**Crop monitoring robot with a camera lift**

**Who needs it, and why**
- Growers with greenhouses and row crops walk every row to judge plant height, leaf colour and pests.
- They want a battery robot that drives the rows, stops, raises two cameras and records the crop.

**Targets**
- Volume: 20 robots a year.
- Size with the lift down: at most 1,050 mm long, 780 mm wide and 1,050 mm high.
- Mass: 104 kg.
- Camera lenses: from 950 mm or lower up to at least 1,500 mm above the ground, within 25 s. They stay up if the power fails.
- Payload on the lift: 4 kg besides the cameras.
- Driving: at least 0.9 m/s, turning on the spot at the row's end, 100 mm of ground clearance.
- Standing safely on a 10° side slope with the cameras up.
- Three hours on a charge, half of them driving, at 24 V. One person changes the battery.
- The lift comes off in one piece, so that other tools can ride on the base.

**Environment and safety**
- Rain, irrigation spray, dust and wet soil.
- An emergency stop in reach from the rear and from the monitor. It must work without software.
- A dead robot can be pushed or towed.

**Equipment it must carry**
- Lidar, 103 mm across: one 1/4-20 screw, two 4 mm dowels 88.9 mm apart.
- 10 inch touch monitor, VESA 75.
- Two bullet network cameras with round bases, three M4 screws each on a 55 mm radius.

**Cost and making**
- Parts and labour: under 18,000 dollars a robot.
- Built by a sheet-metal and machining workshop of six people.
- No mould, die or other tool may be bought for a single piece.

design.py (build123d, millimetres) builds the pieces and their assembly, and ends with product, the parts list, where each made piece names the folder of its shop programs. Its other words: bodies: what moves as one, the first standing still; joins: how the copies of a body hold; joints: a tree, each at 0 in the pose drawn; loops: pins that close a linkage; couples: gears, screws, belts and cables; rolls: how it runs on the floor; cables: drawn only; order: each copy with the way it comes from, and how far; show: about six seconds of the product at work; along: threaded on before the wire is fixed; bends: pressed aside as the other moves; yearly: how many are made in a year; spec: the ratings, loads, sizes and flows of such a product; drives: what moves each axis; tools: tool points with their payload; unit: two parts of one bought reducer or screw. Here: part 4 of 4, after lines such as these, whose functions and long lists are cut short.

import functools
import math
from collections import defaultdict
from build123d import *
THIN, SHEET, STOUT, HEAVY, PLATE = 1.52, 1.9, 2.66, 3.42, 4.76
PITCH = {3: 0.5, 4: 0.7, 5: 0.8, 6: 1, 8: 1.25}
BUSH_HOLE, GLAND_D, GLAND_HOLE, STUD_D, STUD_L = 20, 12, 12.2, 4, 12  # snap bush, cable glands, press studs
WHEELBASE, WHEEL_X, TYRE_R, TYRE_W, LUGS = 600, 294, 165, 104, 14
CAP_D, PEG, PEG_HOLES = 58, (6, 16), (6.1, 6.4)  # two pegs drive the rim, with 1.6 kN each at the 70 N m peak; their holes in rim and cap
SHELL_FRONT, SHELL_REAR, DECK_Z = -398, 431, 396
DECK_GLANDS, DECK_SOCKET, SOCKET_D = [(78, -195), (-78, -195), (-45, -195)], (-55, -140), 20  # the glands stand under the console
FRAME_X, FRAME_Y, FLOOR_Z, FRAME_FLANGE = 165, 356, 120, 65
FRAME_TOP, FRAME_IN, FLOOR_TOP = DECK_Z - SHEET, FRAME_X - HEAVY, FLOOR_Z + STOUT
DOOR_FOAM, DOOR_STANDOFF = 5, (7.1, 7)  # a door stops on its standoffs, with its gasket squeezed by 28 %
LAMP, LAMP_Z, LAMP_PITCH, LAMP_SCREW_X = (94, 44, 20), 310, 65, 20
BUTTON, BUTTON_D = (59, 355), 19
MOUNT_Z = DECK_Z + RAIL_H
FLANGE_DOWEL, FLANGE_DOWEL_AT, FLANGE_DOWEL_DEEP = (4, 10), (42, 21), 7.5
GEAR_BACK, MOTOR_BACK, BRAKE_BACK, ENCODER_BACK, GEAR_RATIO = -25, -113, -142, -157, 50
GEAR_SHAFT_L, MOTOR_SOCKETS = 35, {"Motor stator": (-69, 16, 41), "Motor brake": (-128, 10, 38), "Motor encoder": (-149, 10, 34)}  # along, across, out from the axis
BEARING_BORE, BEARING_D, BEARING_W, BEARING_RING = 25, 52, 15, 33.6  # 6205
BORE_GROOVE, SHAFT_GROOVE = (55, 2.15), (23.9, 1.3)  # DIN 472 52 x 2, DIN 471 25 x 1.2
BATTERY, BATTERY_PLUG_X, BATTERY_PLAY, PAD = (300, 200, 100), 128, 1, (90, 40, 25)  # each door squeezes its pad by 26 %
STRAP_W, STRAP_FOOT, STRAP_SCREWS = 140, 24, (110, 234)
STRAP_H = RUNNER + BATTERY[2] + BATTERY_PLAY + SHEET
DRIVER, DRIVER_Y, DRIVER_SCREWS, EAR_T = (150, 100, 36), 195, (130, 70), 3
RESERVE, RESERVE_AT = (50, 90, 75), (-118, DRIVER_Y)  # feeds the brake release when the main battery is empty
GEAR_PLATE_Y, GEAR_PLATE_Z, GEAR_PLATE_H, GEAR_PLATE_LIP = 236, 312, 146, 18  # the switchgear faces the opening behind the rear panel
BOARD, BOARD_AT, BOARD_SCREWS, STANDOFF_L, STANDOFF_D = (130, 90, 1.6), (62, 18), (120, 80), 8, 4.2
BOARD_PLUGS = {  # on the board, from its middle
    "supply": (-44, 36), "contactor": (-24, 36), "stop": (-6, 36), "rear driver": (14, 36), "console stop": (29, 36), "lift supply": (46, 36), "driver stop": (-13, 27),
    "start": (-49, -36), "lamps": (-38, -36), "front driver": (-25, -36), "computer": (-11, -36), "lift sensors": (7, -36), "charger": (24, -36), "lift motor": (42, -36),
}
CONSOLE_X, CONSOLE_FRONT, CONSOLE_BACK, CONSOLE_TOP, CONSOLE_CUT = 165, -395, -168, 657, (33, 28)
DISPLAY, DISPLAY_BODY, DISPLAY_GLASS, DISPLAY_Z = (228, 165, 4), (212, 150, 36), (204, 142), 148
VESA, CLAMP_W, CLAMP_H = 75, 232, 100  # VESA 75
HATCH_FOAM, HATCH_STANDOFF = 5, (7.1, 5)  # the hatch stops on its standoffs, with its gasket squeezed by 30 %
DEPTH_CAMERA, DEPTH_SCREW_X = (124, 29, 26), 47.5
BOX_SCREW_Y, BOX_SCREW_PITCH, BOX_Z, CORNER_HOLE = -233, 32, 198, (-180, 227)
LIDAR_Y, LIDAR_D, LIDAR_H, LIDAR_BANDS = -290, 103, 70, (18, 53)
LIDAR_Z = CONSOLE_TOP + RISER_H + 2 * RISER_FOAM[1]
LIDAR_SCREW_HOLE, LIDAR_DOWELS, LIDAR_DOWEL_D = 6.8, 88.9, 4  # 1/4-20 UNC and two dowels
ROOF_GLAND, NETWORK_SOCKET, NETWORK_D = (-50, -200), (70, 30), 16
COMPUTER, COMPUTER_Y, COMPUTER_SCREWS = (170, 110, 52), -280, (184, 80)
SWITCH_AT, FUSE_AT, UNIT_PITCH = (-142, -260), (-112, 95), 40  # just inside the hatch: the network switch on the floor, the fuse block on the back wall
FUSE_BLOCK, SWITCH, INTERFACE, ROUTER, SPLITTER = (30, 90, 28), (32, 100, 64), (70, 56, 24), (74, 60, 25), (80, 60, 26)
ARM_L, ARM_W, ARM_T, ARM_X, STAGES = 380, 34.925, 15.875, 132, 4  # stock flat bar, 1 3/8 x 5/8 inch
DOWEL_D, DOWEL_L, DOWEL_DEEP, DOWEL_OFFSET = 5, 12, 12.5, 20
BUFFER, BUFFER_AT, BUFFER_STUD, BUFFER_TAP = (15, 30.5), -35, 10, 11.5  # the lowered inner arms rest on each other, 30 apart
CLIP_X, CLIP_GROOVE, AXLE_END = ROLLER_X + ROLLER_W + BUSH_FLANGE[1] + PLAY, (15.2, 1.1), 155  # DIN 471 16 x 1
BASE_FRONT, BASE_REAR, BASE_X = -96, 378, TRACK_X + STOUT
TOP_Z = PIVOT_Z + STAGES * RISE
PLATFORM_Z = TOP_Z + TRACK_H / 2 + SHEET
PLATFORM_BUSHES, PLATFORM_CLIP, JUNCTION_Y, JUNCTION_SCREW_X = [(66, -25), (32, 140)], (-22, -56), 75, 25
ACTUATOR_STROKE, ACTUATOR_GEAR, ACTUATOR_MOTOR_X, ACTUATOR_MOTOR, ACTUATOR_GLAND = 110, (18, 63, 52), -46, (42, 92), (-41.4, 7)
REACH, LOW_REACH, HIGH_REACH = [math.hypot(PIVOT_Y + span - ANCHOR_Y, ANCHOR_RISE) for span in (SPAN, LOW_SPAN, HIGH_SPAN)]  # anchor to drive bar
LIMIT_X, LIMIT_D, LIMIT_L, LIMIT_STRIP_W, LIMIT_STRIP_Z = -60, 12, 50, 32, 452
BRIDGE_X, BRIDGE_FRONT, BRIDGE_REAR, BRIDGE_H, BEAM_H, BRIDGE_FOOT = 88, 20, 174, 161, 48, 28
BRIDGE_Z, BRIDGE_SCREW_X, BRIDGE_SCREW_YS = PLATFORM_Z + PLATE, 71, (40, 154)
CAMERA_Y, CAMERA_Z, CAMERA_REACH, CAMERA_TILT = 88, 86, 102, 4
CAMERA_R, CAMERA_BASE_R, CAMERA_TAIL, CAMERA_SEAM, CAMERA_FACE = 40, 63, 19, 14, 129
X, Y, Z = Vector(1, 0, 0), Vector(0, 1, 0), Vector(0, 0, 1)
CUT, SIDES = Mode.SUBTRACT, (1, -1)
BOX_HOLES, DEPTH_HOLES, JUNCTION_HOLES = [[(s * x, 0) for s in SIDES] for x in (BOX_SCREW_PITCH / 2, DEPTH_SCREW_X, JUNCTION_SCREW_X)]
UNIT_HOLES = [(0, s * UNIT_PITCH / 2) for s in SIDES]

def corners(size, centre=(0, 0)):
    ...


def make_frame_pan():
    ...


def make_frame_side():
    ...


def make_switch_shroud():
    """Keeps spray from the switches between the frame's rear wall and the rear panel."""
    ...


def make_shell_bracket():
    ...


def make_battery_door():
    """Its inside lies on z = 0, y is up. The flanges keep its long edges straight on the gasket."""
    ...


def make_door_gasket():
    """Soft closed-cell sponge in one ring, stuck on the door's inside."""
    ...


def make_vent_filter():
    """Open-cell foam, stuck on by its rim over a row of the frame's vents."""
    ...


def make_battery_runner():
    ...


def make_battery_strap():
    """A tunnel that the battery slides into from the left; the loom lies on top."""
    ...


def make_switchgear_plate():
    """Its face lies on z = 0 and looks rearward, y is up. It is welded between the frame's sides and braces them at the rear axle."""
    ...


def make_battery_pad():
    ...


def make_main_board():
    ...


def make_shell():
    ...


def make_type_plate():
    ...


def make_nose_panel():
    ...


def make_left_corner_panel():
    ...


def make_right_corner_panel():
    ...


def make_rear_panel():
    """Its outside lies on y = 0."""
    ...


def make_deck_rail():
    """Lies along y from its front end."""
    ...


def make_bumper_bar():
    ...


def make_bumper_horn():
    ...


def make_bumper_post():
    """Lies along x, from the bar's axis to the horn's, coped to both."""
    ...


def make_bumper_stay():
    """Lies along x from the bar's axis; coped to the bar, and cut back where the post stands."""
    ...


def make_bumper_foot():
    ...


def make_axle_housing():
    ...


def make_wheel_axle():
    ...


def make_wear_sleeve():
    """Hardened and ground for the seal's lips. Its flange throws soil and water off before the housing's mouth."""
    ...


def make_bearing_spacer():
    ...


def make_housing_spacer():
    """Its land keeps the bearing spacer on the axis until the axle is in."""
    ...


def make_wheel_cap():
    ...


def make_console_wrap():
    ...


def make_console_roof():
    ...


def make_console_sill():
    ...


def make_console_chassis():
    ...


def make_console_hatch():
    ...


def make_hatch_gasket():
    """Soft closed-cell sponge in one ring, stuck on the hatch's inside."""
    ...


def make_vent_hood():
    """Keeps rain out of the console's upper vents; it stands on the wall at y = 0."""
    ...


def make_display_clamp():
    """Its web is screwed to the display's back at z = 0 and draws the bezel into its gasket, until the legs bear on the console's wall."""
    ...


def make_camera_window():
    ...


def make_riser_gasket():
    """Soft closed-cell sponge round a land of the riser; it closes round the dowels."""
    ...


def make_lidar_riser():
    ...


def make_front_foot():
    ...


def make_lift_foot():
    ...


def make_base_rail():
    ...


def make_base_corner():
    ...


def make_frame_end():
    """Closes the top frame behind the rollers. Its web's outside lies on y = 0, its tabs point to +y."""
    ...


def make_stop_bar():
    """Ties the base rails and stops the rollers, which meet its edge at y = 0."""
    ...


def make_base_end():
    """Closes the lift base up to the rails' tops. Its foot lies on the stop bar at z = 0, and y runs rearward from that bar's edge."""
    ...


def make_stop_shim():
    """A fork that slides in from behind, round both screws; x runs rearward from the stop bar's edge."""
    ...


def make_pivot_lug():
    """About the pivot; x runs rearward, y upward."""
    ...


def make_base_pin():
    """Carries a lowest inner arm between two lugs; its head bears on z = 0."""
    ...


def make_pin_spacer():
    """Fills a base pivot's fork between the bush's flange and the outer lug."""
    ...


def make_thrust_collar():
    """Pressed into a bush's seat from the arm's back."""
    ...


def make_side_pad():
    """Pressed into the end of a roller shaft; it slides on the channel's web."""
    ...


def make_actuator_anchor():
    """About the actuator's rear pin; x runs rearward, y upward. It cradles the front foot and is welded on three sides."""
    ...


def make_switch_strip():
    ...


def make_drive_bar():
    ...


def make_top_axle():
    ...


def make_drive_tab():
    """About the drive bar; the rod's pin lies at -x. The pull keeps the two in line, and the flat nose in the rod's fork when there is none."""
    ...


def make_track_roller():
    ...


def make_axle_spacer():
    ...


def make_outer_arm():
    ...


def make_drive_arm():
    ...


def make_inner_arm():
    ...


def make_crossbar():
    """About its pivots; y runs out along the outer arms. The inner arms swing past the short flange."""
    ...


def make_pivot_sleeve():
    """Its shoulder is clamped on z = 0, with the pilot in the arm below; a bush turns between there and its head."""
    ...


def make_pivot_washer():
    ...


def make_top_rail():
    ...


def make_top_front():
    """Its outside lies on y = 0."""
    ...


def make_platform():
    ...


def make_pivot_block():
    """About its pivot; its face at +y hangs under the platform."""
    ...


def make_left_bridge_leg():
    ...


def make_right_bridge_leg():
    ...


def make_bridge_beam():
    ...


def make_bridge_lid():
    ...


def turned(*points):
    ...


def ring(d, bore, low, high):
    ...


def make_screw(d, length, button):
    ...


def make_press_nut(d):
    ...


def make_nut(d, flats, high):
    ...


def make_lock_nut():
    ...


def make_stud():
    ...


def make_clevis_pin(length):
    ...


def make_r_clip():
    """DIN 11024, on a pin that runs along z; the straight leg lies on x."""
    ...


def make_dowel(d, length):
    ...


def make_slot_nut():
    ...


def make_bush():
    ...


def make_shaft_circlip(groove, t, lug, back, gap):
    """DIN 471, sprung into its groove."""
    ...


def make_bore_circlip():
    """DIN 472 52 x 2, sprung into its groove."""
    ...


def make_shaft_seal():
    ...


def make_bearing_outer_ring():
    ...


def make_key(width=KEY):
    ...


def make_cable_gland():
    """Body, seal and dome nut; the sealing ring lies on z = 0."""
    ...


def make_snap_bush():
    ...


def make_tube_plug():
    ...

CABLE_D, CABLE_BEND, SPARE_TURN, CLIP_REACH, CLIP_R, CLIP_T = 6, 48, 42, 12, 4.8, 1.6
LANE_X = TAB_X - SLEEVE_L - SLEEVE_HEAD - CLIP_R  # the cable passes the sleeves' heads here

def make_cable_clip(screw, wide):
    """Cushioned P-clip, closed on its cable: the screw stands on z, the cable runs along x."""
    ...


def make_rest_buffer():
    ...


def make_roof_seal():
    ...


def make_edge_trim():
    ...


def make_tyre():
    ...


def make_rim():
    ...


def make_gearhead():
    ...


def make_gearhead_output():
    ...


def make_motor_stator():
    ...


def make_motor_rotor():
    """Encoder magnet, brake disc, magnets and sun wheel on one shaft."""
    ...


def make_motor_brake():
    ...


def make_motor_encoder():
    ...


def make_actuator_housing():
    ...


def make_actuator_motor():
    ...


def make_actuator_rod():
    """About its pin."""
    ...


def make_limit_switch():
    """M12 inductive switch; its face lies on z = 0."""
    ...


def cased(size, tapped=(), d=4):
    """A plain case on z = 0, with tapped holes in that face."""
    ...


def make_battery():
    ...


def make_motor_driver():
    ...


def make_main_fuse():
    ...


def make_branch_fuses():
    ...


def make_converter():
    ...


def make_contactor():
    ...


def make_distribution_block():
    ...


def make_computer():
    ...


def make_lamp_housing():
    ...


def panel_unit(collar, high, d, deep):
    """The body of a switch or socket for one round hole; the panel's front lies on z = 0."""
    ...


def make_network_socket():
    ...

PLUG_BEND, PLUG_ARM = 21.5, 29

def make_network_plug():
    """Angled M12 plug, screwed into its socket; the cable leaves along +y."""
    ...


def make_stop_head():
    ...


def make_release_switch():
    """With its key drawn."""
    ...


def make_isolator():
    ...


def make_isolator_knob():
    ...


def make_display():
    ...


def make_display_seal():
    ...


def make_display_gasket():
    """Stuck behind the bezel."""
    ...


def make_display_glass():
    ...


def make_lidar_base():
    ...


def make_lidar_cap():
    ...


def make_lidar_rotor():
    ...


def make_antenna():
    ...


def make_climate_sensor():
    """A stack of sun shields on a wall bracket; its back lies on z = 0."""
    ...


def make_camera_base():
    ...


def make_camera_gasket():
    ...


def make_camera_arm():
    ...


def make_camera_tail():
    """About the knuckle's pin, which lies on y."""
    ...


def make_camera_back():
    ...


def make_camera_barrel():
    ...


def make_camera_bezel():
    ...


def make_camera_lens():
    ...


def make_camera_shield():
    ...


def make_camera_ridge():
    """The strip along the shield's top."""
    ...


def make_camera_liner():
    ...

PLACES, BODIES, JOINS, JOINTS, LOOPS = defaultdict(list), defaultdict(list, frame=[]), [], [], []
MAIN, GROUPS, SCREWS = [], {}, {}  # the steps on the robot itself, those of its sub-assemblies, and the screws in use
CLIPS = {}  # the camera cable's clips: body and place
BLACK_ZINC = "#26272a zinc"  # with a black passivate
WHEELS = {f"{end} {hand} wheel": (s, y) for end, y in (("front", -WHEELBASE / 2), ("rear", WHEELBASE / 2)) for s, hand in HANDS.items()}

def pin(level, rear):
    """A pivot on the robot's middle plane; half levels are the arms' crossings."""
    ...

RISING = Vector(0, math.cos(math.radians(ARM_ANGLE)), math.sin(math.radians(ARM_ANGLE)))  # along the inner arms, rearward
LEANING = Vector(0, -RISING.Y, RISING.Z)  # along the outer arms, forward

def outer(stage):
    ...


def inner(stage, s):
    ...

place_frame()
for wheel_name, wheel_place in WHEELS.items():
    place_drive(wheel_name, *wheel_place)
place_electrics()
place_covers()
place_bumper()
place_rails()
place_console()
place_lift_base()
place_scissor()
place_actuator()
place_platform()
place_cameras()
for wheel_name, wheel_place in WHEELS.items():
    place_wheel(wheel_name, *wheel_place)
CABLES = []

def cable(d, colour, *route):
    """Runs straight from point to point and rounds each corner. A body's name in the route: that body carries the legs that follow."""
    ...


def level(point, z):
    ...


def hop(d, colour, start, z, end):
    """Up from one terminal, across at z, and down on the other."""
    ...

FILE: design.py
def terminal(piece, x, y, z, copy=1):
    return (PLACES[piece][copy - 1] * Pos(x, y, z)).position


def plug(name, x=0):
    return terminal("Main board", BOARD_PLUGS[name][0] + x, BOARD_PLUGS[name][1], BOARD[2])


LOOM_Z, OVER_Z = GEAR_PLATE_Z - GEAR_PLATE_H / 2 - 8, FLOOR_TOP + STRAP_H + 5  # under the switchgear plate, then over the battery strap; the ties in the plate's lip are left out


def across(point, y):
    return Vector(Vector(point).X, y, Vector(point).Z)


def link(d, colour, start, out, end):
    """Rearward from one terminal, across at out behind the plate, and in to the other."""
    cable(d, colour, start, across(start, GEAR_PLATE_Y + out), across(end, GEAR_PLATE_Y + out), end)


def loom(d, colour, start, out, lane, *rest):
    """Rearward from a terminal, down into the loom at x = lane, and forward."""
    cable(d, colour, start, across(start, GEAR_PLATE_Y + out), (lane, GEAR_PLATE_Y + out, LOOM_Z), *rest)


def long_loom(d, colour, start, out, lane, *rest):
    """As loom, and on over the battery strap."""
    loom(d, colour, start, out, lane, *[(lane, y, z) for y, z in ((DRIVER_Y, LOOM_Z), (STRAP_SCREWS[1] / 2, OVER_Z), (-STRAP_SCREWS[1] / 2, OVER_Z))], *rest)


def service_loop(d, colour, start, out, hairpin, *rest):
    """As link, but by way of a hairpin (x, z in, z out) that lets the rear panel come off by 200 with its leads on."""
    x, *heights = hairpin
    cable(d, colour, start, across(start, GEAR_PLATE_Y + out), *[(x, GEAR_PLATE_Y + out, z) for z in heights], across(rest[0], GEAR_PLATE_Y + out), *rest)


def lay_base_cables():
    plus, minus = [lambda y, x=x: terminal("Distribution block", x, y, 36) for x in (9, -9)]
    battery, fuse = [terminal("Battery", BATTERY_PLUG_X + s * 6, 0, BATTERY[2] + 16) for s in SIDES], [terminal("Main fuse", 0, s * 18, 28) for s in SIDES]
    charge, release, lift = [[terminal("Branch fuses", x, y, 28) for x in (-9, 9)] for y in (18, 0, -18)]  # in, out
    into, out_of = [terminal("Isolator", 0, 0, -45) + X * s * 5 for s in SIDES]
    driver = lambda copy, x, y: terminal("Motor driver", x, y, DRIVER[2] + 10, copy)
    for colour, start, out, pole in (("red", fuse[0], 52, battery[1]), ("black", minus(0), 98, battery[0])):
        loom(6, colour, start, out, pole.X + 14, (pole.X + 14, 200, LOOM_Z), (pole.X, 120, pole.Z + 21), level(pole, pole.Z + 21), pole)
    service_loop(6, "red", fuse[1], 108, (140, 245, 315), into)
    service_loop(6, "red", plus(-20), 90, (145, 276, 345), out_of)
    link(6, "red", plus(-10), 84, terminal("Contactor", 0, 12, 62))
    link(4, "red", fuse[0] - Z * 5, 43, charge[0])
    link(3, "red", fuse[0] + Z * 5, 60, release[0])
    socket, key = lambda x, y: terminal("Charge socket", x, y, -20), lambda x, y: terminal("Release switch", x, y, -45)
    service_loop(4, "red", charge[1], 125, (-125, 269, 365), socket(-4, 0))
    service_loop(4, "black", minus(23), 131, (-110, 235, 290), socket(4, 0))
    service_loop(3, "grey", plug("charger"), 137, (-128, 294, 378), socket(0, -6))
    service_loop(3, "red", release[1], 116, (-145, 269, 232), key(-5, 0))
    for colour, start, out, x in (("red", release[1] - X * 4, 64, 14), ("black", minus(-13), 72, 6)):
        pole = terminal("Reserve battery", x, 0, RESERVE[2])
        loom(3, colour, start, out, pole.X, level(pole, LOOM_Z), pole)
    service_loop(3, "brown", key(5, 0), 101, (150, 265, 228), Vector(10, DRIVER_Y + 30, 224), level(driver(1, 10, 0), 224), driver(1, 10, 0))
    hop(3, "brown", driver(1, 4, 0), OVER_Z, driver(2, -4, 0))
    loom(4, "yellow", plug("driver stop"), 27, 17, level(driver(1, 17, -26), LOOM_Z), driver(1, 17, -26))
    hop(4, "yellow", driver(1, 17, -34), OVER_Z, driver(2, -17, -34))
    link(3, "yellow", key(0, -5), 130, terminal("Stop button", 0, 5, -47))
    service_loop(4, "yellow", plug("stop"), 116, (125, 366, 330), terminal("Stop button", 0, 0, -47))
    link(3, "red", terminal("Contactor", 0, -17, 62), 76, lift[0])
    link(3, "red", lift[1], 46, plug("lift supply", -4))
    link(3, "black", minus(17), 66, plug("lift supply", 4))
    for colour, pole, s in (("red", plus, 1), ("black", minus, -1)):
        link(3, colour, pole(12), 52 - 3 * s, terminal("Converter", 24 - 4 * s, -8 * s, 36))
        link(3, colour, pole(5), 72 - 3 * s, plug("supply", -2 * s))
    link(4, "grey", plug("contactor"), 70, terminal("Contactor", 14, 0, 54))
    for name, lane, end in (("start", -4, terminal("Start button", 0, 0, -28)), ("lamps", -12, terminal("Lamp housing", 0, 0, 0))):
        long_loom(4, "grey", plug(name), 34, lane, across(end, -290), end)
    for copy, e, end, lay, z in ((1, 1, "rear", loom, LOOM_Z), (2, -1, "front", long_loom, OVER_Z)):
        feeds = (6, "red", terminal("Contactor", -e * 3.5, -12, 62), 88 - 4 * e, 29), (6, "black", minus(-13 + 6 * e), 61 - 4 * e, 41), (4, "violet", plug(f"{end} driver"), 42, -35)
        for d, colour, start, out, x in feeds:
            lay(d, colour, start, out, e * x, level(driver(copy, x, -30), z), driver(copy, x, -30))
        for s in SIDES:
            for (along, wide, out), d, colour, x in zip(MOTOR_SOCKETS.values(), (7, 4, 4), ("orange", "grey", "green"), (63, 50, 37)):
                hop(d, colour, driver(copy, e * s * x, 30), TYRE_R + out + 3.5 * d, Vector(s * (FRAME_X + along), e * WHEELBASE / 2, TYRE_R + out))
    for name, s in (("lift motor", -1), ("lift sensors", 1)):
        end = terminal("Deck socket", s * 4, 0, -20)
        long_loom(5, "grey", plug(name), 34, end.X, level(end, OVER_Z), end)
    power, can, stop = [Vector(*gland, MOUNT_Z + z) for gland, z in zip(DECK_GLANDS, (FUSE_AT[1] + 38, 30, 140))]
    fuses, button = terminal("Fuse block", 0, 38, FUSE_BLOCK[2]), terminal("Stop button", 0, 0, -47, 2)
    for d, colour, start, out, lane, port, *rest in ((6, "grey", terminal("Converter", -24, 0, 36), 78, 62, power, fuses - Y * 40, fuses),
                                                     (5, "violet", plug("computer"), 49, -66, can, across(can, COMPUTER_Y + COMPUTER[1] / 2)),
                                                     (4, "yellow", plug("console stop"), 55, -22, stop, button + X * 30, button)):
        long_loom(d, colour, start, out, lane, level(port, OVER_Z), port, *rest)


def lay_console_cables():
    port = lambda x: terminal("Computer", x, COMPUTER[1] / 2, 20)
    side = lambda y: terminal("Computer", -COMPUTER[0] / 2, y, 20)  # toward the hatch
    switch, fused = lambda y: terminal("Network switch", 0, y, SWITCH[2]), lambda y: terminal("Fuse block", 0, y, FUSE_BLOCK[2])
    interface, router = [lambda y, s=s, size=size: Vector(s * (CONSOLE_X - THIN - size[2] / 2), BOX_SCREW_Y + y, MOUNT_Z + BOX_Z - size[1] / 2) for s, size in zip(SIDES, (INTERFACE, ROUTER))]
    screen, antenna = lambda x: terminal("Display", x, 0, -DISPLAY_BODY[2]), lambda y: terminal("Antenna", 0, y, -14)
    depth, socket = terminal("Depth camera", -DEPTH_CAMERA[0] / 2, 0, DEPTH_CAMERA[2] / 2), terminal("Network socket", 0, 0, -15)

    def branch(d, way, out, foot, *rest):
        """Forward from a way of the fuse block, then level to above or below the foot."""
        start = fused(way)
        cable(d, "red", start, start - Y * out, level(foot, start.Z), foot, *rest)

    # 12 V
    start = fused(-32)
    cable(4, "red", start, across(start, side(44).Y), level(across(start, side(44).Y), side(44).Z), side(44))
    branch(3, -18, 16, interface(-18))
    branch(4, -4, 20, switch(24))
    branch(3, 10, 19, router(18))
    cable(3, "red", fused(24), fused(24) - Y * 80, across(screen(-15), -325), screen(-15))
    # Network
    foot = side(-20) - X * 20
    cable(5, "blue", switch(-40), level(switch(-40), MOUNT_Z + 86), level(foot, MOUNT_Z + 86), foot, side(-20))
    cable(5, "blue", switch(-24), switch(-24) + Z * 25, router(-20) - Z * 25, router(-20))
    hop(5, "blue", switch(8), MOUNT_Z + 108, interface(18))
    cable(4, "blue", socket, socket - Y * 22, level(socket - Y * 22, MOUNT_Z + 98), level(switch(40), MOUNT_Z + 98), switch(40))
    # depth camera, aerials, lidar
    bend = port(15) + Y * 30
    cable(6, "black", port(15), bend, level(bend, screen(0).Z), screen(15))
    bend = side(-40) - X * 30
    cable(4, "black", side(-40), bend, (bend.X, depth.Y, depth.Z), depth)
    foot = side(antenna(-3).Y - COMPUTER_Y) - X * 20
    cable(3, "black", antenna(-3), antenna(-3) - Z * 30, level(foot, MOUNT_Z + 150), foot, foot + X * 20)
    for y, z in ((0, 208), (3, 192)):  # LTE, WLAN
        end = Vector(THIN + ROUTER[2] - CONSOLE_X, antenna(y).Y, MOUNT_Z + z)
        cable(3, "black", antenna(y), level(antenna(y), end.Z), end)
    hole, centre = Vector(*ROOF_GLAND, LIDAR_Z + 9), Vector(0, LIDAR_Y, LIDAR_Z + 9)
    end = Vector(CONSOLE_X - THIN - INTERFACE[2], BOX_SCREW_Y, MOUNT_Z + BOX_Z + 18)
    cable(6, "black", centre + (hole - centre).normalized() * LIDAR_D / 2, hole + Z * 20, level(hole, end.Z), end - X * 40, end)


def lay_lift_cables():
    top, motor = terminal("Deck socket", 0, 0, 30), terminal("Actuator housing", *ACTUATOR_GLAND, 0)
    cable(5, "black", top + X * 7, (motor.X, top.Y, motor.Z), "actuator", motor)
    high, low = [terminal("Limit switch", 0, 0, -LIMIT_L, copy) for copy in (1, 2)]
    for s, way in ((1, [level(high, DECK_Z + 6), high]), (-1, [(-94, BASE_REAR - 40, DECK_Z + 6), (-94, BASE_REAR + 12, DECK_Z + 6), across(low, BASE_REAR + 12), low])):
        start = top + Vector(-4, s * 4)  # under the feet, between the rails
        down = start + Vector(-32 + 3 * s, 0, 16)
        cable(4, "black", start, start + Z * 16, down, level(down, DECK_Z + 6), *way)
    under, (front, rear) = PLATFORM_Z - 19, [Vector(*bush, BRIDGE_Z) for bush in PLATFORM_BUSHES]
    for s, over, port in ((1, [(BRIDGE_X + 6, 2, BRIDGE_Z + 70), front + Vector(6, 0, 26)], 15), (-1, [(-BRIDGE_X, 4, BRIDGE_Z + 72), front + Vector(-3, 0, 14)], -15)):
        notch, hole = Vector(s * (BRIDGE_X + 10), CAMERA_Y - CAMERA_BASE_R + 12, BRIDGE_Z + CAMERA_Z), level(front + X * s * 3, under)
        cable(4, "light grey", "platform", notch, notch - Y * 22, *over, hole, across(hole, JUNCTION_Y + port), (SPLITTER[0] / 2, JUNCTION_Y + port, under))
    sensor = terminal("Climate sensor", 0, -6, 12)
    socket, drip = Vector(-28, JUNCTION_Y - SPLITTER[1] / 2, under), [(-30, 90, TOP_Z - 54), (-52, -10, TOP_Z - 62)]  # it hangs in a drip loop under the top frame
    cable(4, "black", "platform", sensor, level(sensor, BRIDGE_Z + 22), rear + Z * 22, level(rear, under - 20), *drip, socket - Y * 40, socket)


def lay_camera_cable():
    """Up the scissor, held on every second link. It crosses each joint near the pivot's axis, where it twists more than it bends:
    a span from link to link is 173 long and needs 154 at the low end, 166 at the top; no bend is under 7 diameters."""
    def clipped(name, way):
        body, place = CLIPS[name]
        return [[body, (place * Pos(0, CLIP_REACH, CLIP_R)).position + way * k, way] for k in (-5, 5)]

    through = [["frame", terminal("Network plug", 0, PLUG_ARM, PLUG_BEND), Z]]
    through.append(["frame", through[0][1] + (Y + Z) * CABLE_BEND, Y])
    for stage in range(1, STAGES, 2):
        link, arms = inner(stage, 1), outer(stage + 1)
        through += clipped(f"{link} front", RISING)
        if stage == 1:  # one turn of spare cable stands on the lowest arm; its tie is left out
            foot, up = through[-1][1] + RISING * 20, X.cross(RISING)
            for i, (out, way) in enumerate(((-up, RISING), (RISING, up), (up, -RISING), (-RISING, -up), (-up, RISING))):
                through.append([link, foot + (up + out) * SPARE_TURN - X * i * CABLE_D / 3, way])
        through.append([link, pin(stage - 0.5, 0.5) + X * LANE_X, RISING])  # over the sleeve's head
        through += clipped(f"{link} rear", RISING) + clipped(f"rear crossbar {stage}", -X)
        through.append([arms, through[-1][1] + (LEANING - X) * CABLE_BEND, LEANING])
        through += clipped(f"crossing {stage + 1}", LEANING)
        if stage + 1 < STAGES:
            held = clipped(f"front crossbar {stage + 1}", X)
            through += [[arms, held[0][1] - (LEANING + X) * CABLE_BEND, LEANING], *held]
    through += clipped("platform", X)
    turned_back = through[-1][1] + (X + Y) * CABLE_BEND
    through += [["platform", turned_back, Y], ["platform", Vector(turned_back.X, JUNCTION_Y - SPLITTER[1] / 2, PLATFORM_Z - SPLITTER[2] / 2), Y]]
    CABLES.append({"d": CABLE_D, "finish": "black rubber", "through": [[body, list(point), list(way)] for body, point, way in through]})


lay_base_cables()
lay_console_cables()
lay_lift_cables()
lay_camera_cable()


def copies(piece, shape):
    return [place * shape for place in PLACES[piece]]


if __name__ == "__main__":
    assembly = Compound(children=[
        *copies("Frame pan", make_frame_pan()),  # Frame pan
        *copies("Frame side", make_frame_side()),  # Frame side
        *copies("Switch shroud", make_switch_shroud()),  # Switch shroud
        *copies("Shell bracket", make_shell_bracket()),  # Shell bracket
        *copies("Battery door", make_battery_door()),  # Battery door
        *copies("Door gasket", make_door_gasket()),  # Door gasket
        *copies("Vent filter", make_vent_filter()),  # Vent filter
        *copies("Battery runner", make_battery_runner()),  # Battery runner
        *copies("Battery strap", make_battery_strap()),  # Battery strap
        *copies("Switchgear plate", make_switchgear_plate()),  # Switchgear plate
        *copies("Battery pad", make_battery_pad()),  # Battery pad
        *copies("Main board", make_main_board()),  # Main board
        *copies("Shell", make_shell()),  # Shell
        *copies("Type plate", make_type_plate()),  # Type plate
        *copies("Nose panel", make_nose_panel()),  # Nose panel
        *copies("Left corner panel", make_left_corner_panel()),  # Left corner panel
        *copies("Right corner panel", make_right_corner_panel()),  # Right corner panel
        *copies("Rear panel", make_rear_panel()),  # Rear panel
        *copies("Deck rail", make_deck_rail()),  # Deck rail
        *copies("Bumper bar", make_bumper_bar()),  # Bumper bar

        *copies("Bumper horn", make_bumper_horn()),  # Bumper horn
        *copies("Bumper post", make_bumper_post()),  # Bumper post
        *copies("Bumper stay", make_bumper_stay()),  # Bumper stay
        *copies("Bumper foot", make_bumper_foot()),  # Bumper foot
        *copies("Axle housing", make_axle_housing()),  # Axle housing
        *copies("Wheel axle", make_wheel_axle()),  # Wheel axle
        *copies("Wear sleeve", make_wear_sleeve()),  # Wear sleeve
        *copies("Bearing spacer", make_bearing_spacer()),  # Bearing spacer
        *copies("Housing spacer", make_housing_spacer()),  # Housing spacer
        *copies("Wheel cap", make_wheel_cap()),  # Wheel cap
        *copies("Console wrap", make_console_wrap()),  # Console wrap
        *copies("Console roof", make_console_roof()),  # Console roof
        *copies("Console sill", make_console_sill()),  # Console sill
        *copies("Console chassis", make_console_chassis()),  # Console chassis
        *copies("Console hatch", make_console_hatch()),  # Console hatch
        *copies("Hatch gasket", make_hatch_gasket()),  # Hatch gasket
        *copies("Vent hood", make_vent_hood()),  # Vent hood
        *copies("Display clamp", make_display_clamp()),  # Display clamp
        *copies("Camera window", make_camera_window()),  # Camera window
        *copies("Lidar riser", make_lidar_riser()),  # Lidar riser
        *copies("Riser gasket", make_riser_gasket()),  # Riser gasket
        *copies("Front foot", make_front_foot()),  # Front foot
        *copies("Lift foot", make_lift_foot()),  # Lift foot
        *copies("Base rail", make_base_rail()),  # Base rail
        *copies("Base corner", make_base_corner()),  # Base corner
        *copies("Frame end", make_frame_end()),  # Frame end
        *copies("Stop bar", make_stop_bar()),  # Stop bar
        *copies("Base end", make_base_end()),  # Base end
        *copies("Stop shim", make_stop_shim()),  # Stop shim
        *copies("Pivot lug", make_pivot_lug()),  # Pivot lug
        *copies("Base pin", make_base_pin()),  # Base pin
        *copies("Pin spacer", make_pin_spacer()),  # Pin spacer
        *copies("Thrust collar", make_thrust_collar()),  # Thrust collar
        *copies("Side pad", make_side_pad()),  # Side pad
        *copies("Actuator anchor", make_actuator_anchor()),  # Actuator anchor
        *copies("Switch strip", make_switch_strip()),  # Switch strip
        *copies("Drive bar", make_drive_bar()),  # Drive bar
        *copies("Drive tab", make_drive_tab()),  # Drive tab
        *copies("Top axle", make_top_axle()),  # Top axle
        *copies("Track roller", make_track_roller()),  # Track roller
        *copies("Axle spacer", make_axle_spacer()),  # Axle spacer
        *copies("Outer arm", make_outer_arm()),  # Outer arm
        *copies("Drive arm", make_drive_arm()),  # Drive arm
        *copies("Inner arm", make_inner_arm()),  # Inner arm
        *copies("Crossbar", make_crossbar()),  # Crossbar
        *copies("Pivot sleeve", make_pivot_sleeve()),  # Pivot sleeve
        *copies("Pivot washer", make_pivot_washer()),  # Pivot washer
        *copies("Top rail", make_top_rail()),  # Top rail
        *copies("Top front", make_top_front()),  # Top front
        *copies("Platform", make_platform()),  # Platform
        *copies("Pivot block", make_pivot_block()),  # Pivot block
        *copies("Left bridge leg", make_left_bridge_leg()),  # Left bridge leg
        *copies("Right bridge leg", make_right_bridge_leg()),  # Right bridge leg
        *copies("Bridge beam", make_bridge_beam()),  # Bridge beam
        *copies("Bridge lid", make_bridge_lid()),  # Bridge lid
        *copies("Tyre", make_tyre()),  # Tyre
        *copies("Rim", make_rim()),  # Rim
        *copies("Gearhead", make_gearhead()),  # Gearhead
        *copies("Gearhead output", make_gearhead_output()),  # Gearhead output
        *copies("Motor stator", make_motor_stator()),  # Motor stator
        *copies("Motor rotor", make_motor_rotor()),  # Motor rotor
        *copies("Motor brake", make_motor_brake()),  # Motor brake
        *copies("Motor encoder", make_motor_encoder()),  # Motor encoder
        *copies("Shaft key", make_key()),  # Shaft key
        *copies("Bearing outer ring", make_bearing_outer_ring()),  # Bearing outer ring
        *copies("Bearing inner ring", ring(BEARING_RING, BEARING_BORE, 0, BEARING_W)),  # Bearing inner ring
        *copies("Bore circlip", make_bore_circlip()),  # Bore circlip
        *copies("Axle circlip", make_shaft_circlip(SHAFT_GROOVE[0], 1.2, 4.4, 3, 4.2)),  # Axle circlip
        *copies("Roller circlip", make_shaft_circlip(CLIP_GROOVE[0], 1, 3.7, 2.2, 3.3)),  # Roller circlip
        *copies("Shaft seal", make_shaft_seal()),  # Shaft seal
        *copies("Flanged bush", make_bush()),  # Flanged bush
        *copies("Actuator housing", make_actuator_housing()),  # Actuator housing
        *copies("Actuator motor", make_actuator_motor()),  # Actuator motor
        *copies("Actuator rod", make_actuator_rod()),  # Actuator rod
        *copies("Clevis pin 10x35", make_clevis_pin(35)),  # Clevis pin 10x35
        *copies("Clevis pin 10x40", make_clevis_pin(40)),  # Clevis pin 10x40
        *copies("R-clip", make_r_clip()),  # R-clip
        *copies("Washer M10", ring(20, 10.5, 0, 2)),  # Washer M10
        *copies("Rest buffer", make_rest_buffer()),  # Rest buffer
        *copies("Limit switch", make_limit_switch()),  # Limit switch
        *copies("Sensor nut", make_nut(12, 18, 6)),  # Sensor nut
        *copies("Thin nut M12", make_nut(12, 18, 6)),  # Thin nut M12
        *copies("Battery", make_battery()),  # Battery
        *copies("Reserve battery", cased(RESERVE, UNIT_HOLES)),  # Reserve battery
        *copies("Motor driver", make_motor_driver()),  # Motor driver
        *copies("Main fuse", make_main_fuse()),  # Main fuse
        *copies("Branch fuses", make_branch_fuses()),  # Branch fuses
        *copies("Converter", make_converter()),  # Converter
        *copies("Contactor", make_contactor()),  # Contactor
        *copies("Distribution block", make_distribution_block()),  # Distribution block
        *copies("Stop button", panel_unit(29.5, 11, 22, 47)),  # Stop button
        *copies("Stop button head", make_stop_head()),  # Stop button head
        *copies("Release switch", make_release_switch()),  # Release switch
        *copies("Isolator", make_isolator()),  # Isolator
        *copies("Isolator knob", make_isolator_knob()),  # Isolator knob
        *copies("Switch nut", make_nut(22, 27, 5)),  # Switch nut
        *copies("Charge socket", panel_unit(26, 9, SOCKET_D, 20)),  # Charge socket
        *copies("Deck socket", panel_unit(26, 30, SOCKET_D, 20)),  # Deck socket
        *copies("Socket nut", make_nut(SOCKET_D, 24, 4)),  # Socket nut
        *copies("Network socket", make_network_socket()),  # Network socket
        *copies("Network nut", make_nut(NETWORK_D, 19, 3)),  # Network nut
        *copies("Network plug", make_network_plug()),  # Network plug
        *copies("Start button", panel_unit(21, 1.5, BUTTON_D, 28)),  # Start button
        *copies("Button nut", make_nut(BUTTON_D, 22, 3)),  # Button nut
        *copies("Lamp housing", make_lamp_housing()),  # Lamp housing
        *copies("Lamp lens", turned((0, 0), (8.5, 0), (8.5, 3.5, 1.5), (0, 4))),  # Lamp lens
        *copies("Computer", make_computer()),  # Computer
        *copies("Fuse block", cased(FUSE_BLOCK, UNIT_HOLES)),  # Fuse block
        *copies("Network switch", cased(SWITCH, UNIT_HOLES)),  # Network switch
        *copies("Lidar interface", cased(INTERFACE, BOX_HOLES, 3)),  # Lidar interface
        *copies("Mobile router", cased(ROUTER, BOX_HOLES, 3)),  # Mobile router
        *copies("Depth camera", cased(DEPTH_CAMERA, DEPTH_HOLES)),  # Depth camera
        *copies("Climate sensor", make_climate_sensor()),  # Climate sensor
        *copies("Display", make_display()),  # Display
        *copies("Display seal", make_display_seal()),  # Display seal
        *copies("Display glass", make_display_glass()),  # Display glass
        *copies("Display gasket", make_display_gasket()),  # Display gasket
        *copies("Roof seal", make_roof_seal()),  # Roof seal
        *copies("Lidar base", make_lidar_base()),  # Lidar base
        *copies("Lidar window", ring(LIDAR_D - 1, LIDAR_D - 7, *LIDAR_BANDS)),  # Lidar window
        *copies("Lidar cap", make_lidar_cap()),  # Lidar cap
        *copies("Lidar rotor", make_lidar_rotor()),  # Lidar rotor
        *copies("Lidar screw", make_screw(6.35, 31.75, False)),  # Lidar screw
        *copies("Lidar dowel", make_dowel(LIDAR_DOWEL_D, 30)),  # Lidar dowel
        *copies("Crossbar dowel", make_dowel(DOWEL_D, DOWEL_L)),  # Crossbar dowel
        *copies("Housing dowel", make_dowel(*FLANGE_DOWEL)),  # Housing dowel
        *copies("Wheel peg", make_dowel(*PEG)),  # Wheel peg
        *copies("Antenna", make_antenna()),  # Antenna
        *copies("Camera splitter", cased(SPLITTER, JUNCTION_HOLES)),  # Camera splitter
        *copies("Camera base", make_camera_base()),  # Camera base
        *copies("Camera gasket", make_camera_gasket()),  # Camera gasket
        *copies("Camera arm", make_camera_arm()),  # Camera arm
        *copies("Camera tail", make_camera_tail()),  # Camera tail
        *copies("Camera back", make_camera_back()),  # Camera back
        *copies("Camera barrel", make_camera_barrel()),  # Camera barrel
        *copies("Camera bezel", make_camera_bezel()),  # Camera bezel
        *copies("Camera lens", make_camera_lens()),  # Camera lens
        *copies("Camera shield", make_camera_shield()),  # Camera shield
        *copies("Camera liner", make_camera_liner()),  # Camera liner
        *copies("Camera ridge", make_camera_ridge()),  # Camera ridge
        *copies("Edge trim", make_edge_trim()),  # Edge trim
        *copies("Tube plug", make_tube_plug()),  # Tube plug
        *copies("Cable gland", make_cable_gland()),  # Cable gland
        *copies("Gland nut", make_nut(GLAND_D, 18, 5)),  # Gland nut
        *copies("Snap bush", make_snap_bush()),  # Snap bush
        *copies("Cable clip", make_cable_clip(4, 10)),  # Cable clip
        *copies("Pivot cable clip", make_cable_clip(8, 14)),  # Pivot cable clip
        *copies("Slot nut", make_slot_nut()),  # Slot nut
        *copies("Board standoff", ring(STANDOFF_D, 3, 0, STANDOFF_L)),  # Board standoff
        *copies("Door standoff", ring(DOOR_STANDOFF[0], 5, 0, DOOR_STANDOFF[1])),  # Door standoff
        *copies("Hatch standoff", ring(HATCH_STANDOFF[0], 4, 0, HATCH_STANDOFF[1])),  # Hatch standoff
        *copies("Press stud", make_stud()),  # Press stud
        *copies("Lock nut M4", make_lock_nut()),  # Lock nut M4
        *copies("Press nut M4", make_press_nut(4)),  # Press nut M4
        *copies("Press nut M5", make_press_nut(5)),  # Press nut M5
        *copies("Press nut M6", make_press_nut(6)),  # Press nut M6
        *copies("Black button screw M4x10", make_screw(4, 10, True)),  # Black button screw M4x10
        *copies("Black button screw M4x8", make_screw(4, 8, True)),  # Black button screw M4x8
        *copies("Black button screw M5x12", make_screw(5, 12, True)),  # Black button screw M5x12
        *copies("Black button screw M5x6", make_screw(5, 6, True)),  # Black button screw M5x6
        *copies("Black button screw M6x12", make_screw(6, 12, True)),  # Black button screw M6x12
        *copies("Black button screw M6x16", make_screw(6, 16, True)),  # Black button screw M6x16
        *copies("Black button screw M8x10", make_screw(8, 10, True)),  # Black button screw M8x10
        *copies("Button screw M3x6", make_screw(3, 6, True)),  # Button screw M3x6
        *copies("Button screw M4x10", make_screw(4, 10, True)),  # Button screw M4x10
        *copies("Button screw M4x8", make_screw(4, 8, True)),  # Button screw M4x8
        *copies("Button screw M5x10", make_screw(5, 10, True)),  # Button screw M5x10
        *copies("Button screw M5x8", make_screw(5, 8, True)),  # Button screw M5x8
        *copies("Cap screw M4x14", make_screw(4, 14, False)),  # Cap screw M4x14
        *copies("Cap screw M4x8", make_screw(4, 8, False)),  # Cap screw M4x8
        *copies("Cap screw M5x16", make_screw(5, 16, False)),  # Cap screw M5x16
        *copies("Cap screw M6x12", make_screw(6, 12, False)),  # Cap screw M6x12
        *copies("Cap screw M6x16", make_screw(6, 16, False)),  # Cap screw M6x16
        *copies("Cap screw M6x20", make_screw(6, 20, False)),  # Cap screw M6x20
        *copies("Cap screw M8x30", make_screw(8, 30, False)),  # Cap screw M8x30
    ])


def made(piece, material, finish):
    return {piece: {"folder": piece.lower().replace(" ", "_"), "material": material, "finish": finish}}


def bought(name, material, finish, grams, **more):
    return {"bought": name, "material": material, "finish": finish, "grams": grams, **more}


def male(d, pitch, start, end):
    return {"male": True, "d": d, "pitch": pitch, "from": [0, 0, start], "to": [0, 0, end]}


def female(d, pitch, start, end):
    return {"male": False, "d": d, "pitch": pitch, "from": list(start), "to": list(end)}


def tapped(d, points, z=0):
    return [female(d, PITCH[d], (x, y, z), (x, y, z + 8)) for x, y in points]


YELLOW, BLACK, ANODISED = "#fbc10a paint", "#222326 paint", "black anodised"
WHEEL = "pneumatic wheel 13 x 4.00-6, lug tread, on a dished steel rim, drilled for five screws and two pegs, its clamped faces free of paint"
GEARMOTOR = "planetary gearbox 60 mm 50:1, 50 N m, with brushless motor 24 V 400 W 3000 rpm, spring brake and encoder"
ACTUATOR = "electric linear actuator 24 V, 6000 N, 5 mm/s, stroke 110, self-locking, with Hall encoder and end switches"  # the series' sizes, with the stroke cut to order
CAMERA = "bullet network camera IP66, PoE 7 W, on a three-axis bracket with clamp screws"
LIDAR = "16-channel lidar 103 mm, spun by its own brushless motor, 12 V 8 W"
MONITOR = "panel-mount touch monitor 10 inch, 12 V 8 W"
LAMPS = "twin LED work lamp 24 V 6 W"
STOP = "latching mushroom stop switch for a 22 mm hole, two opening contacts 10 A"
ISOLATOR = "battery isolator switch 100 A, 22 mm"
GLAND = "sealed nylon cable gland M12 x 1.5 with locknut, for cable 3.5 to 7 mm"  # body, seal and dome nut are drawn as one
NETWORK = "sealed Ethernet panel socket M12, D-coded, with M16 nut"  # socket and plug are drawn without their contacts

product = {
    "name": "Crop monitoring robot with scissor lift",
    "yearly": 20,
    "pieces": {
        **made("Frame pan", "mild steel S235", BLACK),
        **made("Frame side", "mild steel S235", BLACK),
        **made("Switch shroud", "mild steel S235", BLACK),
        **made("Shell bracket", "mild steel S235", BLACK),
        **made("Battery door", "aluminium 5052-H32", BLACK),
        **made("Battery strap", "mild steel S235", "zinc steel"),
        **made("Switchgear plate", "mild steel S235", BLACK),
        **made("Battery pad", "foam", "black foam"),
        **made("Main board", "FR4", "green"),
        **made("Shell", "aluminium 5052-H32", YELLOW),
        **made("Type plate", "aluminium 5052-H32", "aluminium"),
        **made("Nose panel", "aluminium 5052-H32", YELLOW),
        **made("Left corner panel", "aluminium 5052-H32", BLACK),
        **made("Right corner panel", "aluminium 5052-H32", BLACK),
        **made("Rear panel", "aluminium 5052-H32", YELLOW),
        **made("Deck rail", "aluminium 6063-T6", ANODISED),
        **made("Bumper bar", "mild steel S235", BLACK),
        **made("Bumper horn", "mild steel S235", BLACK),
        **made("Bumper post", "mild steel S235", BLACK),
        **made("Bumper stay", "mild steel S235", BLACK),
        **made("Bumper foot", "mild steel S235", BLACK),
        **made("Axle housing", "aluminium 6061-T6", ANODISED),
        **made("Wheel axle", "steel C45", BLACK_ZINC),
        **made("Bearing spacer", "mild steel S235", "steel"),
        **made("Housing spacer", "aluminium 6061-T6", "aluminium"),
        **made("Wheel cap", "mild steel S235", BLACK_ZINC),  # no paint lies under the wheel's screws
        **made("Console wrap", "aluminium 5052-H32", YELLOW),
        **made("Console roof", "aluminium 5052-H32", YELLOW),
        **made("Console sill", "aluminium 5052-H32", YELLOW),
        **made("Console chassis", "aluminium 5052-H32", YELLOW),
        **made("Console hatch", "aluminium 5052-H32", YELLOW),
        **made("Hatch gasket", "foam", "black foam"),  # EPDM
        **made("Vent hood", "aluminium 5052-H32", YELLOW),
        **made("Display clamp", "mild steel S235", "zinc steel"),
        **made("Camera window", "acrylic", "#141416 plastic"),
        **made("Lidar riser", "aluminium 6061-T6", ANODISED),
        **made("Riser gasket", "foam", "black foam"),  # EPDM
        **made("Front foot", "structural steel S355", BLACK),
        **made("Lift foot", "mild steel S235", BLACK),
        **made("Base rail", "mild steel S235", BLACK),
        **made("Base corner", "mild steel S235", BLACK),
        **made("Frame end", "mild steel S235", BLACK),
        **made("Stop bar", "aluminium 6061-T6", ANODISED),
        **made("Stop shim", "stainless steel 304", "stainless steel"),
        **made("Pivot lug", "structural steel S355", BLACK),
        **made("Base pin", "stainless steel 303", "stainless steel"),
        **made("Actuator anchor", "structural steel S355", BLACK),
        **made("Switch strip", "mild steel S235", BLACK),
        **made("Drive bar", "structural steel S355", "#2a2a2c nickel"),  # black nickel
        **made("Drive tab", "structural steel S355", "#2a2a2c nickel"),
        **made("Top axle", "aluminium 6061-T6", ANODISED),
        **made("Track roller", "stainless steel 303", "stainless steel"),
        **made("Axle spacer", "acetal (POM)", "black plastic"),
        **made("Outer arm", "aluminium 6061-T6", BLACK),
        **made("Drive arm", "aluminium 6061-T6", BLACK),
        **made("Inner arm", "aluminium 6061-T6", BLACK),
        **made("Crossbar", "mild steel S235", BLACK),
        **made("Pivot sleeve", "stainless steel 303", "stainless steel"),  # cold drawn
        **made("Pivot washer", "stainless steel 304", "stainless steel"),
        **made("Top rail", "mild steel S235", BLACK),
        **made("Top front", "mild steel S235", BLACK),
        **made("Platform", "aluminium 5052-H32", BLACK),
        **made("Pivot block", "aluminium 6061-T6", ANODISED),
        **made("Left bridge leg", "mild steel S235", BLACK),
        **made("Right bridge leg", "mild steel S235", BLACK),
        **made("Bridge beam", "mild steel S235", BLACK),
        **made("Bridge lid", "mild steel S235", BLACK),
        **made("Door gasket", "foam", "black foam"),  # EPDM
        **made("Vent filter", "foam", "black foam"),  # polyurethane, 45 pores an inch
        **made("Battery runner", "mild steel S235", BLACK),
        **made("Wear sleeve", "stainless steel 420", "stainless steel"),
        **made("Base end", "aluminium 5052-H32", BLACK),
        **made("Pin spacer", "acetal (POM)", "black plastic"),
        **made("Thrust collar", "acetal (POM)", "black plastic"),
        **made("Side pad", "acetal (POM)", "black plastic"),
        "Tyre": bought(WHEEL, "rubber NR", "#29292b rubber", 2200),
        "Rim": bought(WHEEL, "steel", "#1e1f21 paint", 1050),
        "Gearhead": bought(GEARMOTOR, "steel and aluminium", "aluminium", 750),
        "Gearhead output": bought(GEARMOTOR, "steel", "steel", 350),
        "Motor stator": bought(GEARMOTOR, "steel and copper", "black paint", 1060),
        "Motor rotor": bought(GEARMOTOR, "steel and magnets", "steel", 370),
        "Motor brake": bought(GEARMOTOR, "steel", "zinc steel", 300),
        "Motor encoder": bought(GEARMOTOR, "PA6", "black plastic", 40),
        "Shaft key": bought("parallel key DIN 6885 A 5 x 5 x 25", "steel C45", "steel", 4.7),
        "Bearing outer ring": {"bought": "BEARING 6205"},  # 2RS, clearance C3
        "Bearing inner ring": {"bought": "BEARING 6205"},
        "Bore circlip": bought("bore circlip DIN 472 52 x 2, groove 55 x 2.15", "spring steel", "blackened spring steel", 8.8),
        "Axle circlip": bought("shaft circlip DIN 471 25 x 1.2, groove 23.9 x 1.3", "spring steel", "blackened spring steel", 1.8),
        "Roller circlip": bought("shaft circlip DIN 471 16 x 1, groove 15.2 x 1.1", "spring steel", "blackened spring steel", 0.8),
        "Shaft seal": bought("rotary shaft seal 35 x 52 x 7, type AS, nbr", "rubber NBR", "black rubber", 18),  # with a dust lip; greased between the lips
        "Flanged bush": bought("flanged composite bush 16 x 18 x 12, flange 24", "mild steel strip with sintered bronze and PTFE lining", "tin-plated steel", 6.3),
        "Actuator housing": bought(ACTUATOR, "aluminium and zinc", "black paint", 820),
        "Actuator motor": bought(ACTUATOR, "steel", "zinc steel", 525),
        "Actuator rod": bought(ACTUATOR, "stainless steel", "chrome", 480),
        "Clevis pin 10x35": bought("clevis pin ISO2341 B 10 x 35, 3.2 mm cross hole, zinc-plated", "free-cutting steel", "zinc steel", 29),
        "Clevis pin 10x40": bought("clevis pin ISO2341 B 10 x 40, 3.2 mm cross hole, zinc-plated", "free-cutting steel", "zinc steel", 32),
        "R-clip": bought("R-clip 2 mm, for 8 to 10 mm pin, DIN11024, zinc-plated", "spring steel", "zinc steel", 2.39),
        "Washer M10": {"bought": "ISO7089 M10"},
        "Rest buffer": bought("polyurethane stop buffer 15 x 30.5, 90 Shore A, with M4 x 10 stud", "polyurethane rubber", "black rubber", 8, threads=[male(4, PITCH[4], 0, -BUFFER_STUD)]),
        "Limit switch": bought("inductive proximity switch M12 x 1, 4 mm, 24 V, NPN", "brass", "nickel", 30, threads=[male(LIMIT_D, 1, -1, 4 - LIMIT_L)]),
        "Sensor nut": {"bought": "ISO4035 M12x1"},
        "Thin nut M12": {"bought": "ISO4035 M12"},
        "Battery": bought("LiFePO4 battery pack 25.6 V 30 Ah with 60 A protection board, thermistor, 75 A plug and carrying strap", "ABS", "#2b4d8c plastic", 6800),
        "Reserve battery": bought("sealed LiFePO4 battery pack 25.6 V 1.5 Ah, IP65, with protection board, and a charging resistor bridged by a diode for discharge", "ABS", "#2b4d8c plastic", 450, threads=tapped(4, UNIT_HOLES)),
        "Motor driver": bought("sealed dual brushless servo driver IP65, 24 V, 2 x 30 A, CAN, with two STO inputs and separately fed brake outputs", "aluminium", ANODISED, 520, threads=tapped(4, corners(DRIVER_SCREWS))),
        "Main fuse": bought("MIDI fuse holder with 60 A fuse, 32 V", "PA6", "black plastic", 45),
        "Branch fuses": bought("blade fuse holder, three separate ways, with fuses 15 A, 3 A and 7.5 A, 32 V", "PA6", "black plastic", 50),
        "Converter": bought("DC-DC converter 24 V to 12 V, 10 A", "aluminium", "aluminium", 240),
        "Contactor": bought("DC contactor 100 A, coil 24 V 4 W", "PA6", "black plastic", 190),
        "Distribution block": bought("two-pole distribution block 100 A with branch fuses", "PA6", "grey plastic", 110),
        "Stop button": bought(STOP, "PA6", "black plastic", 42, threads=[male(22, 1.5, -0.5, -13)]),
        "Stop button head": bought(STOP, "PA6", "red plastic", 14),
        "Release switch": bought("panel key switch 22 mm, 2 positions, maintained, 1 NO + 1 NC, 10 A", "PA6", "black plastic", 67, threads=[male(22, 1.5, -0.5, -13)]),  # drawn as one
        "Isolator": bought(ISOLATOR, "PA6", "black plastic", 90, threads=[male(22, 1.5, -0.5, -13)]),
        "Isolator knob": bought(ISOLATOR, "PA6", "red plastic", 12),
        "Switch nut": bought("panel nut M22 x 1.5", "PA6", "grey plastic", 4, threads=[female(22, 1.5, (0, 0, 0), (0, 0, 5))]),
        "Charge socket": bought("sealed circular socket M20, 2 poles 20 A and 2 pilot contacts, with cap", "zinc", "nickel", 30, threads=[male(20, 1, -0.5, -13)]),
        "Deck socket": bought("sealed circular socket M20, 19 poles, with plug", "zinc", "black paint", 70, threads=[male(20, 1, -0.5, -13)]),  # socket and plug are drawn as one
        "Socket nut": bought("panel nut M20 x 1", "brass", "nickel", 6, threads=[female(20, 1, (0, 0, 0), (0, 0, 4))]),
        "Network socket": bought(NETWORK, "brass, nickel plated", "nickel", 21, threads=[male(NETWORK_D, 1.5, 0, -14), female(12, 1, (0, 0, -5), (0, 0, 4))]),
        "Network nut": bought(NETWORK, "brass, nickel plated", "nickel", 2.8, threads=[female(NETWORK_D, 1.5, (0, 0, 0), (0, 0, 3))]),
        "Network plug": bought("sealed angled Ethernet plug M12, D-coded", "PA6 and brass", "black plastic", 25, threads=[male(12, 1, 4, -4.5)]),
        "Start button": bought("sealed push button 19 mm, momentary, flush", "aluminium", ANODISED, 20, threads=[male(19, 1, -0.5, -13)]),
        "Button nut": bought("panel nut M19 x 1", "brass", "nickel", 4, threads=[female(19, 1, (0, 0, 0), (0, 0, 3))]),
        "Lamp housing": bought(LAMPS, "aluminium", "#1e1f21 paint", 130, threads=tapped(4, [(s * LAMP_SCREW_X, 0) for s in SIDES])),
        "Lamp lens": bought(LAMPS, "PC", "#e6e6e6 plastic", 1),
        "Computer": bought("fanless computer 12 V 30 W with CAN, Ethernet and satellite receiver", "aluminium", "dark grey paint", 1100),
        "Fuse block": bought("two-pole blade fuse block 12 V, five ways, with fuses 2 to 5 A", "PA6", "black plastic", 80, threads=tapped(4, UNIT_HOLES)),
        "Network switch": bought("PoE network switch, 12 V in, 48 V out, 5 ports", "steel", "dark grey paint", 230, threads=tapped(4, UNIT_HOLES)),
        "Lidar interface": bought("lidar interface box 12 V", "ABS", "black plastic", 90, threads=tapped(3, BOX_HOLES)),
        "Mobile router": bought("LTE and WLAN router 12 V 5 W, with SMA sockets for its aerials", "aluminium", "aluminium", 130, threads=tapped(3, BOX_HOLES)),
        "Depth camera": bought("stereo depth camera with inertial sensor, USB 5 V", "aluminium", "aluminium", 110, threads=tapped(4, DEPTH_HOLES)),
        "Climate sensor": bought("temperature, humidity, CO2 and light sensor in a sun shield, PoE 1 W", "ASA", "white plastic", 90),
        "Display": bought(MONITOR, "aluminium", "#1b1b1d paint", 950, threads=tapped(4, corners((VESA, VESA)), -DISPLAY_BODY[2])),
        "Display seal": bought(MONITOR, "rubber EPDM", "black rubber", 6),
        "Display glass": bought(MONITOR, "glass", "#0d0e10 plastic", 140),
        "Display gasket": bought(MONITOR, "EPDM foam", "black foam", 2),
        "Roof seal": bought("self-adhesive EPDM foam tape 8 x 3, by the metre", "EPDM foam", "black foam", 1),
        "Lidar base": bought(LIDAR, "aluminium", "aluminium", 300, threads=[female(6.35, 1.27, (0, 0, 0), (0, 0, 9))]),
        "Lidar window": bought(LIDAR, "PC", "#0f3346 plastic", 50),
        "Lidar cap": bought(LIDAR, "aluminium", "aluminium", 180),
        "Lidar rotor": bought(LIDAR, "aluminium", "black paint", 300),
        "Lidar screw": bought("socket cap screw 1/4-20 UNC x 1 1/4", "stainless steel", "stainless steel", 10, threads=[male(6.35, 1.27, 0, -31.75)]),
        "Lidar dowel": {"bought": "ISO2338 4x30"},
        "Crossbar dowel": {"bought": "ISO2338 5x12"},
        "Housing dowel": {"bought": "ISO2338 4x10"},
        "Wheel peg": {"bought": f"ISO2338 {PEG[0]}x{PEG[1]}", "finish": "stainless steel"},
        "Antenna": bought("sealed combination antenna for GNSS, LTE and WLAN, with hollow M12 stud and three SMA leads", "ASA", "black plastic", 90, threads=[male(12, 1.75, 0, -14)]),
        "Camera splitter": bought("sealed four-port network switch, fed by PoE 48 V 2 W, with three PoE outputs", "ABS", "black plastic", 120, threads=tapped(4, JUNCTION_HOLES)),
        "Camera base": bought(CAMERA, "aluminium", "#ecebe8 paint", 210),
        "Camera gasket": bought(CAMERA, "rubber EPDM", "black rubber", 20),
        "Camera arm": bought(CAMERA, "aluminium", "#ecebe8 paint", 120),
        "Camera tail": bought(CAMERA, "aluminium", "#ecebe8 paint", 110),
        "Camera back": bought(CAMERA, "PC", "#2a2a2c plastic", 15),
        "Camera barrel": bought(CAMERA, "aluminium", "#ecebe8 paint", 330),
        "Camera bezel": bought(CAMERA, "PC", "#1b1b1d plastic", 30),
        "Camera lens": bought(CAMERA, "glass", "#0b0d12 plastic", 20),
        "Camera shield": bought(CAMERA, "PC", "#ecebe8 plastic", 45),
        "Camera liner": bought(CAMERA, "PC", "#1b1b1d plastic", 4),
        "Camera ridge": bought(CAMERA, "PC", "#1b1b1d plastic", 8),
        "Edge trim": bought("clip-on edge trim, U 4.5 x 8, by the metre", "rubber EPDM", "black rubber", 30, flexible=True),
        "Tube plug": bought("ribbed end plug for tube dia. 20.6 x 1.5", "polyethylene", "black plastic", 1.5, flexible=True),
        "Cable gland": bought(GLAND, "PA6", "black plastic", 4, threads=[male(GLAND_D, 1.5, 0, -7)]),
        "Gland nut": bought(GLAND, "PA6", "black plastic", 1, threads=[female(GLAND_D, 1.5, (0, 0, 0), (0, 0, 5))]),
        "Snap bush": bought("nylon snap bush for a 20 mm hole, 5 mm panel", "PA6", "black plastic", 1.2),
        "Cable clip": bought("P-clip 6 mm, band 10 wide, rubber-lined steel, M4", "steel", "black rubber", 3),
        "Pivot cable clip": bought("P-clip 6 mm, band 14 wide, rubber-lined steel, M8", "steel", "black rubber", 5),
        "Slot nut": bought("T-slot nut for profile, slot 8, M6, steel", "mild steel", "zinc steel", 13.8, threads=[female(6, 1, (0, 0, 1.2), (0, 0, -6.4))]),
        "Board standoff": {"bought": "STANDOFF M3x8"},
        "Door standoff": {"bought": f"STANDOFF M5x{DOOR_STANDOFF[1]}"},
        "Hatch standoff": {"bought": f"STANDOFF M4x{HATCH_STANDOFF[1]}"},
        "Press stud": {"bought": f"STUD M{STUD_D}x{STUD_L}"},
        "Lock nut M4": {"bought": "ISO10511 M4"},
        "Press nut M4": {"bought": "CLINCH M4"},
        "Press nut M5": {"bought": "CLINCH M5"},
        "Press nut M6": {"bought": "CLINCH M6"},
        **SCREWS,
    },

    "bodies": dict(BODIES),
    "joins": JOINS,
    "joints": JOINTS,
    "loops": LOOPS,
    "couples": [{"follows": f"{wheel} rotor", "drive": wheel, "ratio": GEAR_RATIO, "between": [f"Motor rotor-{i}", f"Gearhead output-{i}"], "unit": True} for i, wheel in enumerate(WHEELS, 1)],
    "bends": [[f"Rest buffer-{i}", f"Inner arm-{i + 2}"] for i in range(1, 2 * STAGES - 1)],
    "rolls": {"along": [0, -1, 0], "wheels": [[wheel, f"Tyre-{i}"] for i, wheel in enumerate(WHEELS, 1)]},  # it also steers, by skidding
    "drives": [
        *[{"joint": wheel, "by": [f"Motor stator-{i}", f"Motor rotor-{i}"], "rated": 50, "peak": 70, "speed": 360, "brake": True} for i, wheel in enumerate(WHEELS, 1)],  # 1.27 N m x 50 x 0.9 = 57, held to the gearhead's rating; a turn on the spot takes 41
        {"joint": "lift", "by": ["Actuator housing-1", "Actuator rod-1"], "rated": 6000, "peak": 6000, "speed": 5, "brake": True},
        {"joint": "lidar", "by": ["Lidar base-1", "Lidar rotor-1"], "rated": 0.02, "peak": 0.05, "speed": 3600},
    ],
    "tools": [{"on": "Platform-1", "at": [0, CAMERA_Y, BRIDGE_Z + CAMERA_Z], "payload_kg": 4}],
    # Rails
    #   25.6 V, 60 A: battery, main fuse, isolator, distribution block (10 mm2 single cores)
    #   25.6 V, ahead of main fuse and isolator: a 15 A branch fuse to the charge socket, so that the robot charges switched off; a 3 A one to the brake release
    #   reserve battery, 1.5 Ah: on the outlet of that 3 A fuse, by which it also charges; a diode in the fuse's supply lead keeps it from feeding an empty main battery
    #   25.6 V, 50 A at most, as the drivers limit it: block, contactor, the two motor drivers (10 mm2)
    #   25.6 V, 7.5 A branch fuse: contactor, the board's lift relays (2 x 1.5 mm2)
    #   25.6 V, 7.5 A branch fuse: block, main board (2 x 1.5 mm2); its 5 V, 1 A regulator feeds controller and CAN transceiver
    #   precharge, 3.8 A at most: the board's relay and 6.8 ohm resistor bridge the open contactor by way of the lift's branch. The drivers' 4 mF fill in 0.15 s, and the
    #     controller closes the contactor only within 1.5 V of the battery, so that under 50 A flow; a diode beside them returns braking energy to the battery
    #   12 V, 10 A: block (7.5 A branch fuse), converter, the console's fuse block (2 x 2.5 mm2); from there a red two-core lead each to computer (5 A fuse),
    #     network switch (3 A), display, router and lidar interface (2 A each), 6.3 A in all
    #   48 V PoE, 0.4 A: switch, network socket, a torsion-rated Ethernet cable up the scissor, splitter, cameras and climate sensor
    # Loads and inputs
    #   wheel motors, 20 A rated, 25 A peak: a channel of the front or rear driver (orange, 3 x 2.5 mm2); brakes, 0.3 A: that channel's brake output (grey), which is fed from stop loop B and never from the motors' bus;
    #     encoders: its encoder input (green); each of these leads has a keyed plug at the motor; drivers and computer: CAN from the main board (violet), terminated in the two drivers
    #   brake release key (brown): feeds the four brakes through blocking diodes at the drivers' terminals, also with the robot switched off, from a charger or from the reserve battery, and opens the stop loop
    #   lift motor, 4 A: the board's reversing relays and its shunt, which tells an overload; its Hall encoder and both limit switches: the board's inputs;
    #     all through the deck socket, so that the lift comes off with two plugs and six screws
    #   stop buttons, rear and console (yellow), in series, with a contact each in two loops. Loop A (1.1 A fuse): coils of contactor and precharge relay, the drivers' first STO input.
    #     Loop B (2 A fuse): the four brakes, 1.2 A, the coils of the lift relays, the drivers' second STO input. A yellow lead (4 x 0.5 mm2) takes both loops to the rear driver
    #     and on to the front one. So a button takes the torque off and closes the brakes with no firmware, even if the contactor sticks
    #   the board reads both loops and the motors' bus: it won't start if the loops differ, or if the bus stays up with the contactor open
    #   the charger's plug bridges the socket's pilot contacts, which holds the contactor open
    #   start button: a board input; lamps, 0.25 A, and contactor coil, 0.17 A: the board's low-side switches
    #   lidar: its interface box, by one cable with cores for 12 V and Ethernet; depth camera: USB; antenna: one coaxial lead to the computer's receiver, two to the router. There is no fan.
    "cables": CABLES,
    "order": MAIN,
    "show": [
        {"move": {"lift": REACH - LOW_REACH, "lidar": 360}, "seconds": 1.2},
        {"move": {"roll": 600, "lidar": 1080}, "seconds": 1.8},
        {"move": {"lift": REACH - HIGH_REACH, "lidar": 1800}, "seconds": 2},
        {"move": {"left camera pan": 60, "right camera pan": 60}, "seconds": 1},  # the cameras are aimed by hand and clamped
        {"move": {"lift": 0, "left camera pan": 0, "right camera pan": 0}, "seconds": 1.2},
    ],
    "spec": {"grams": 104000, "volts": 24},
}
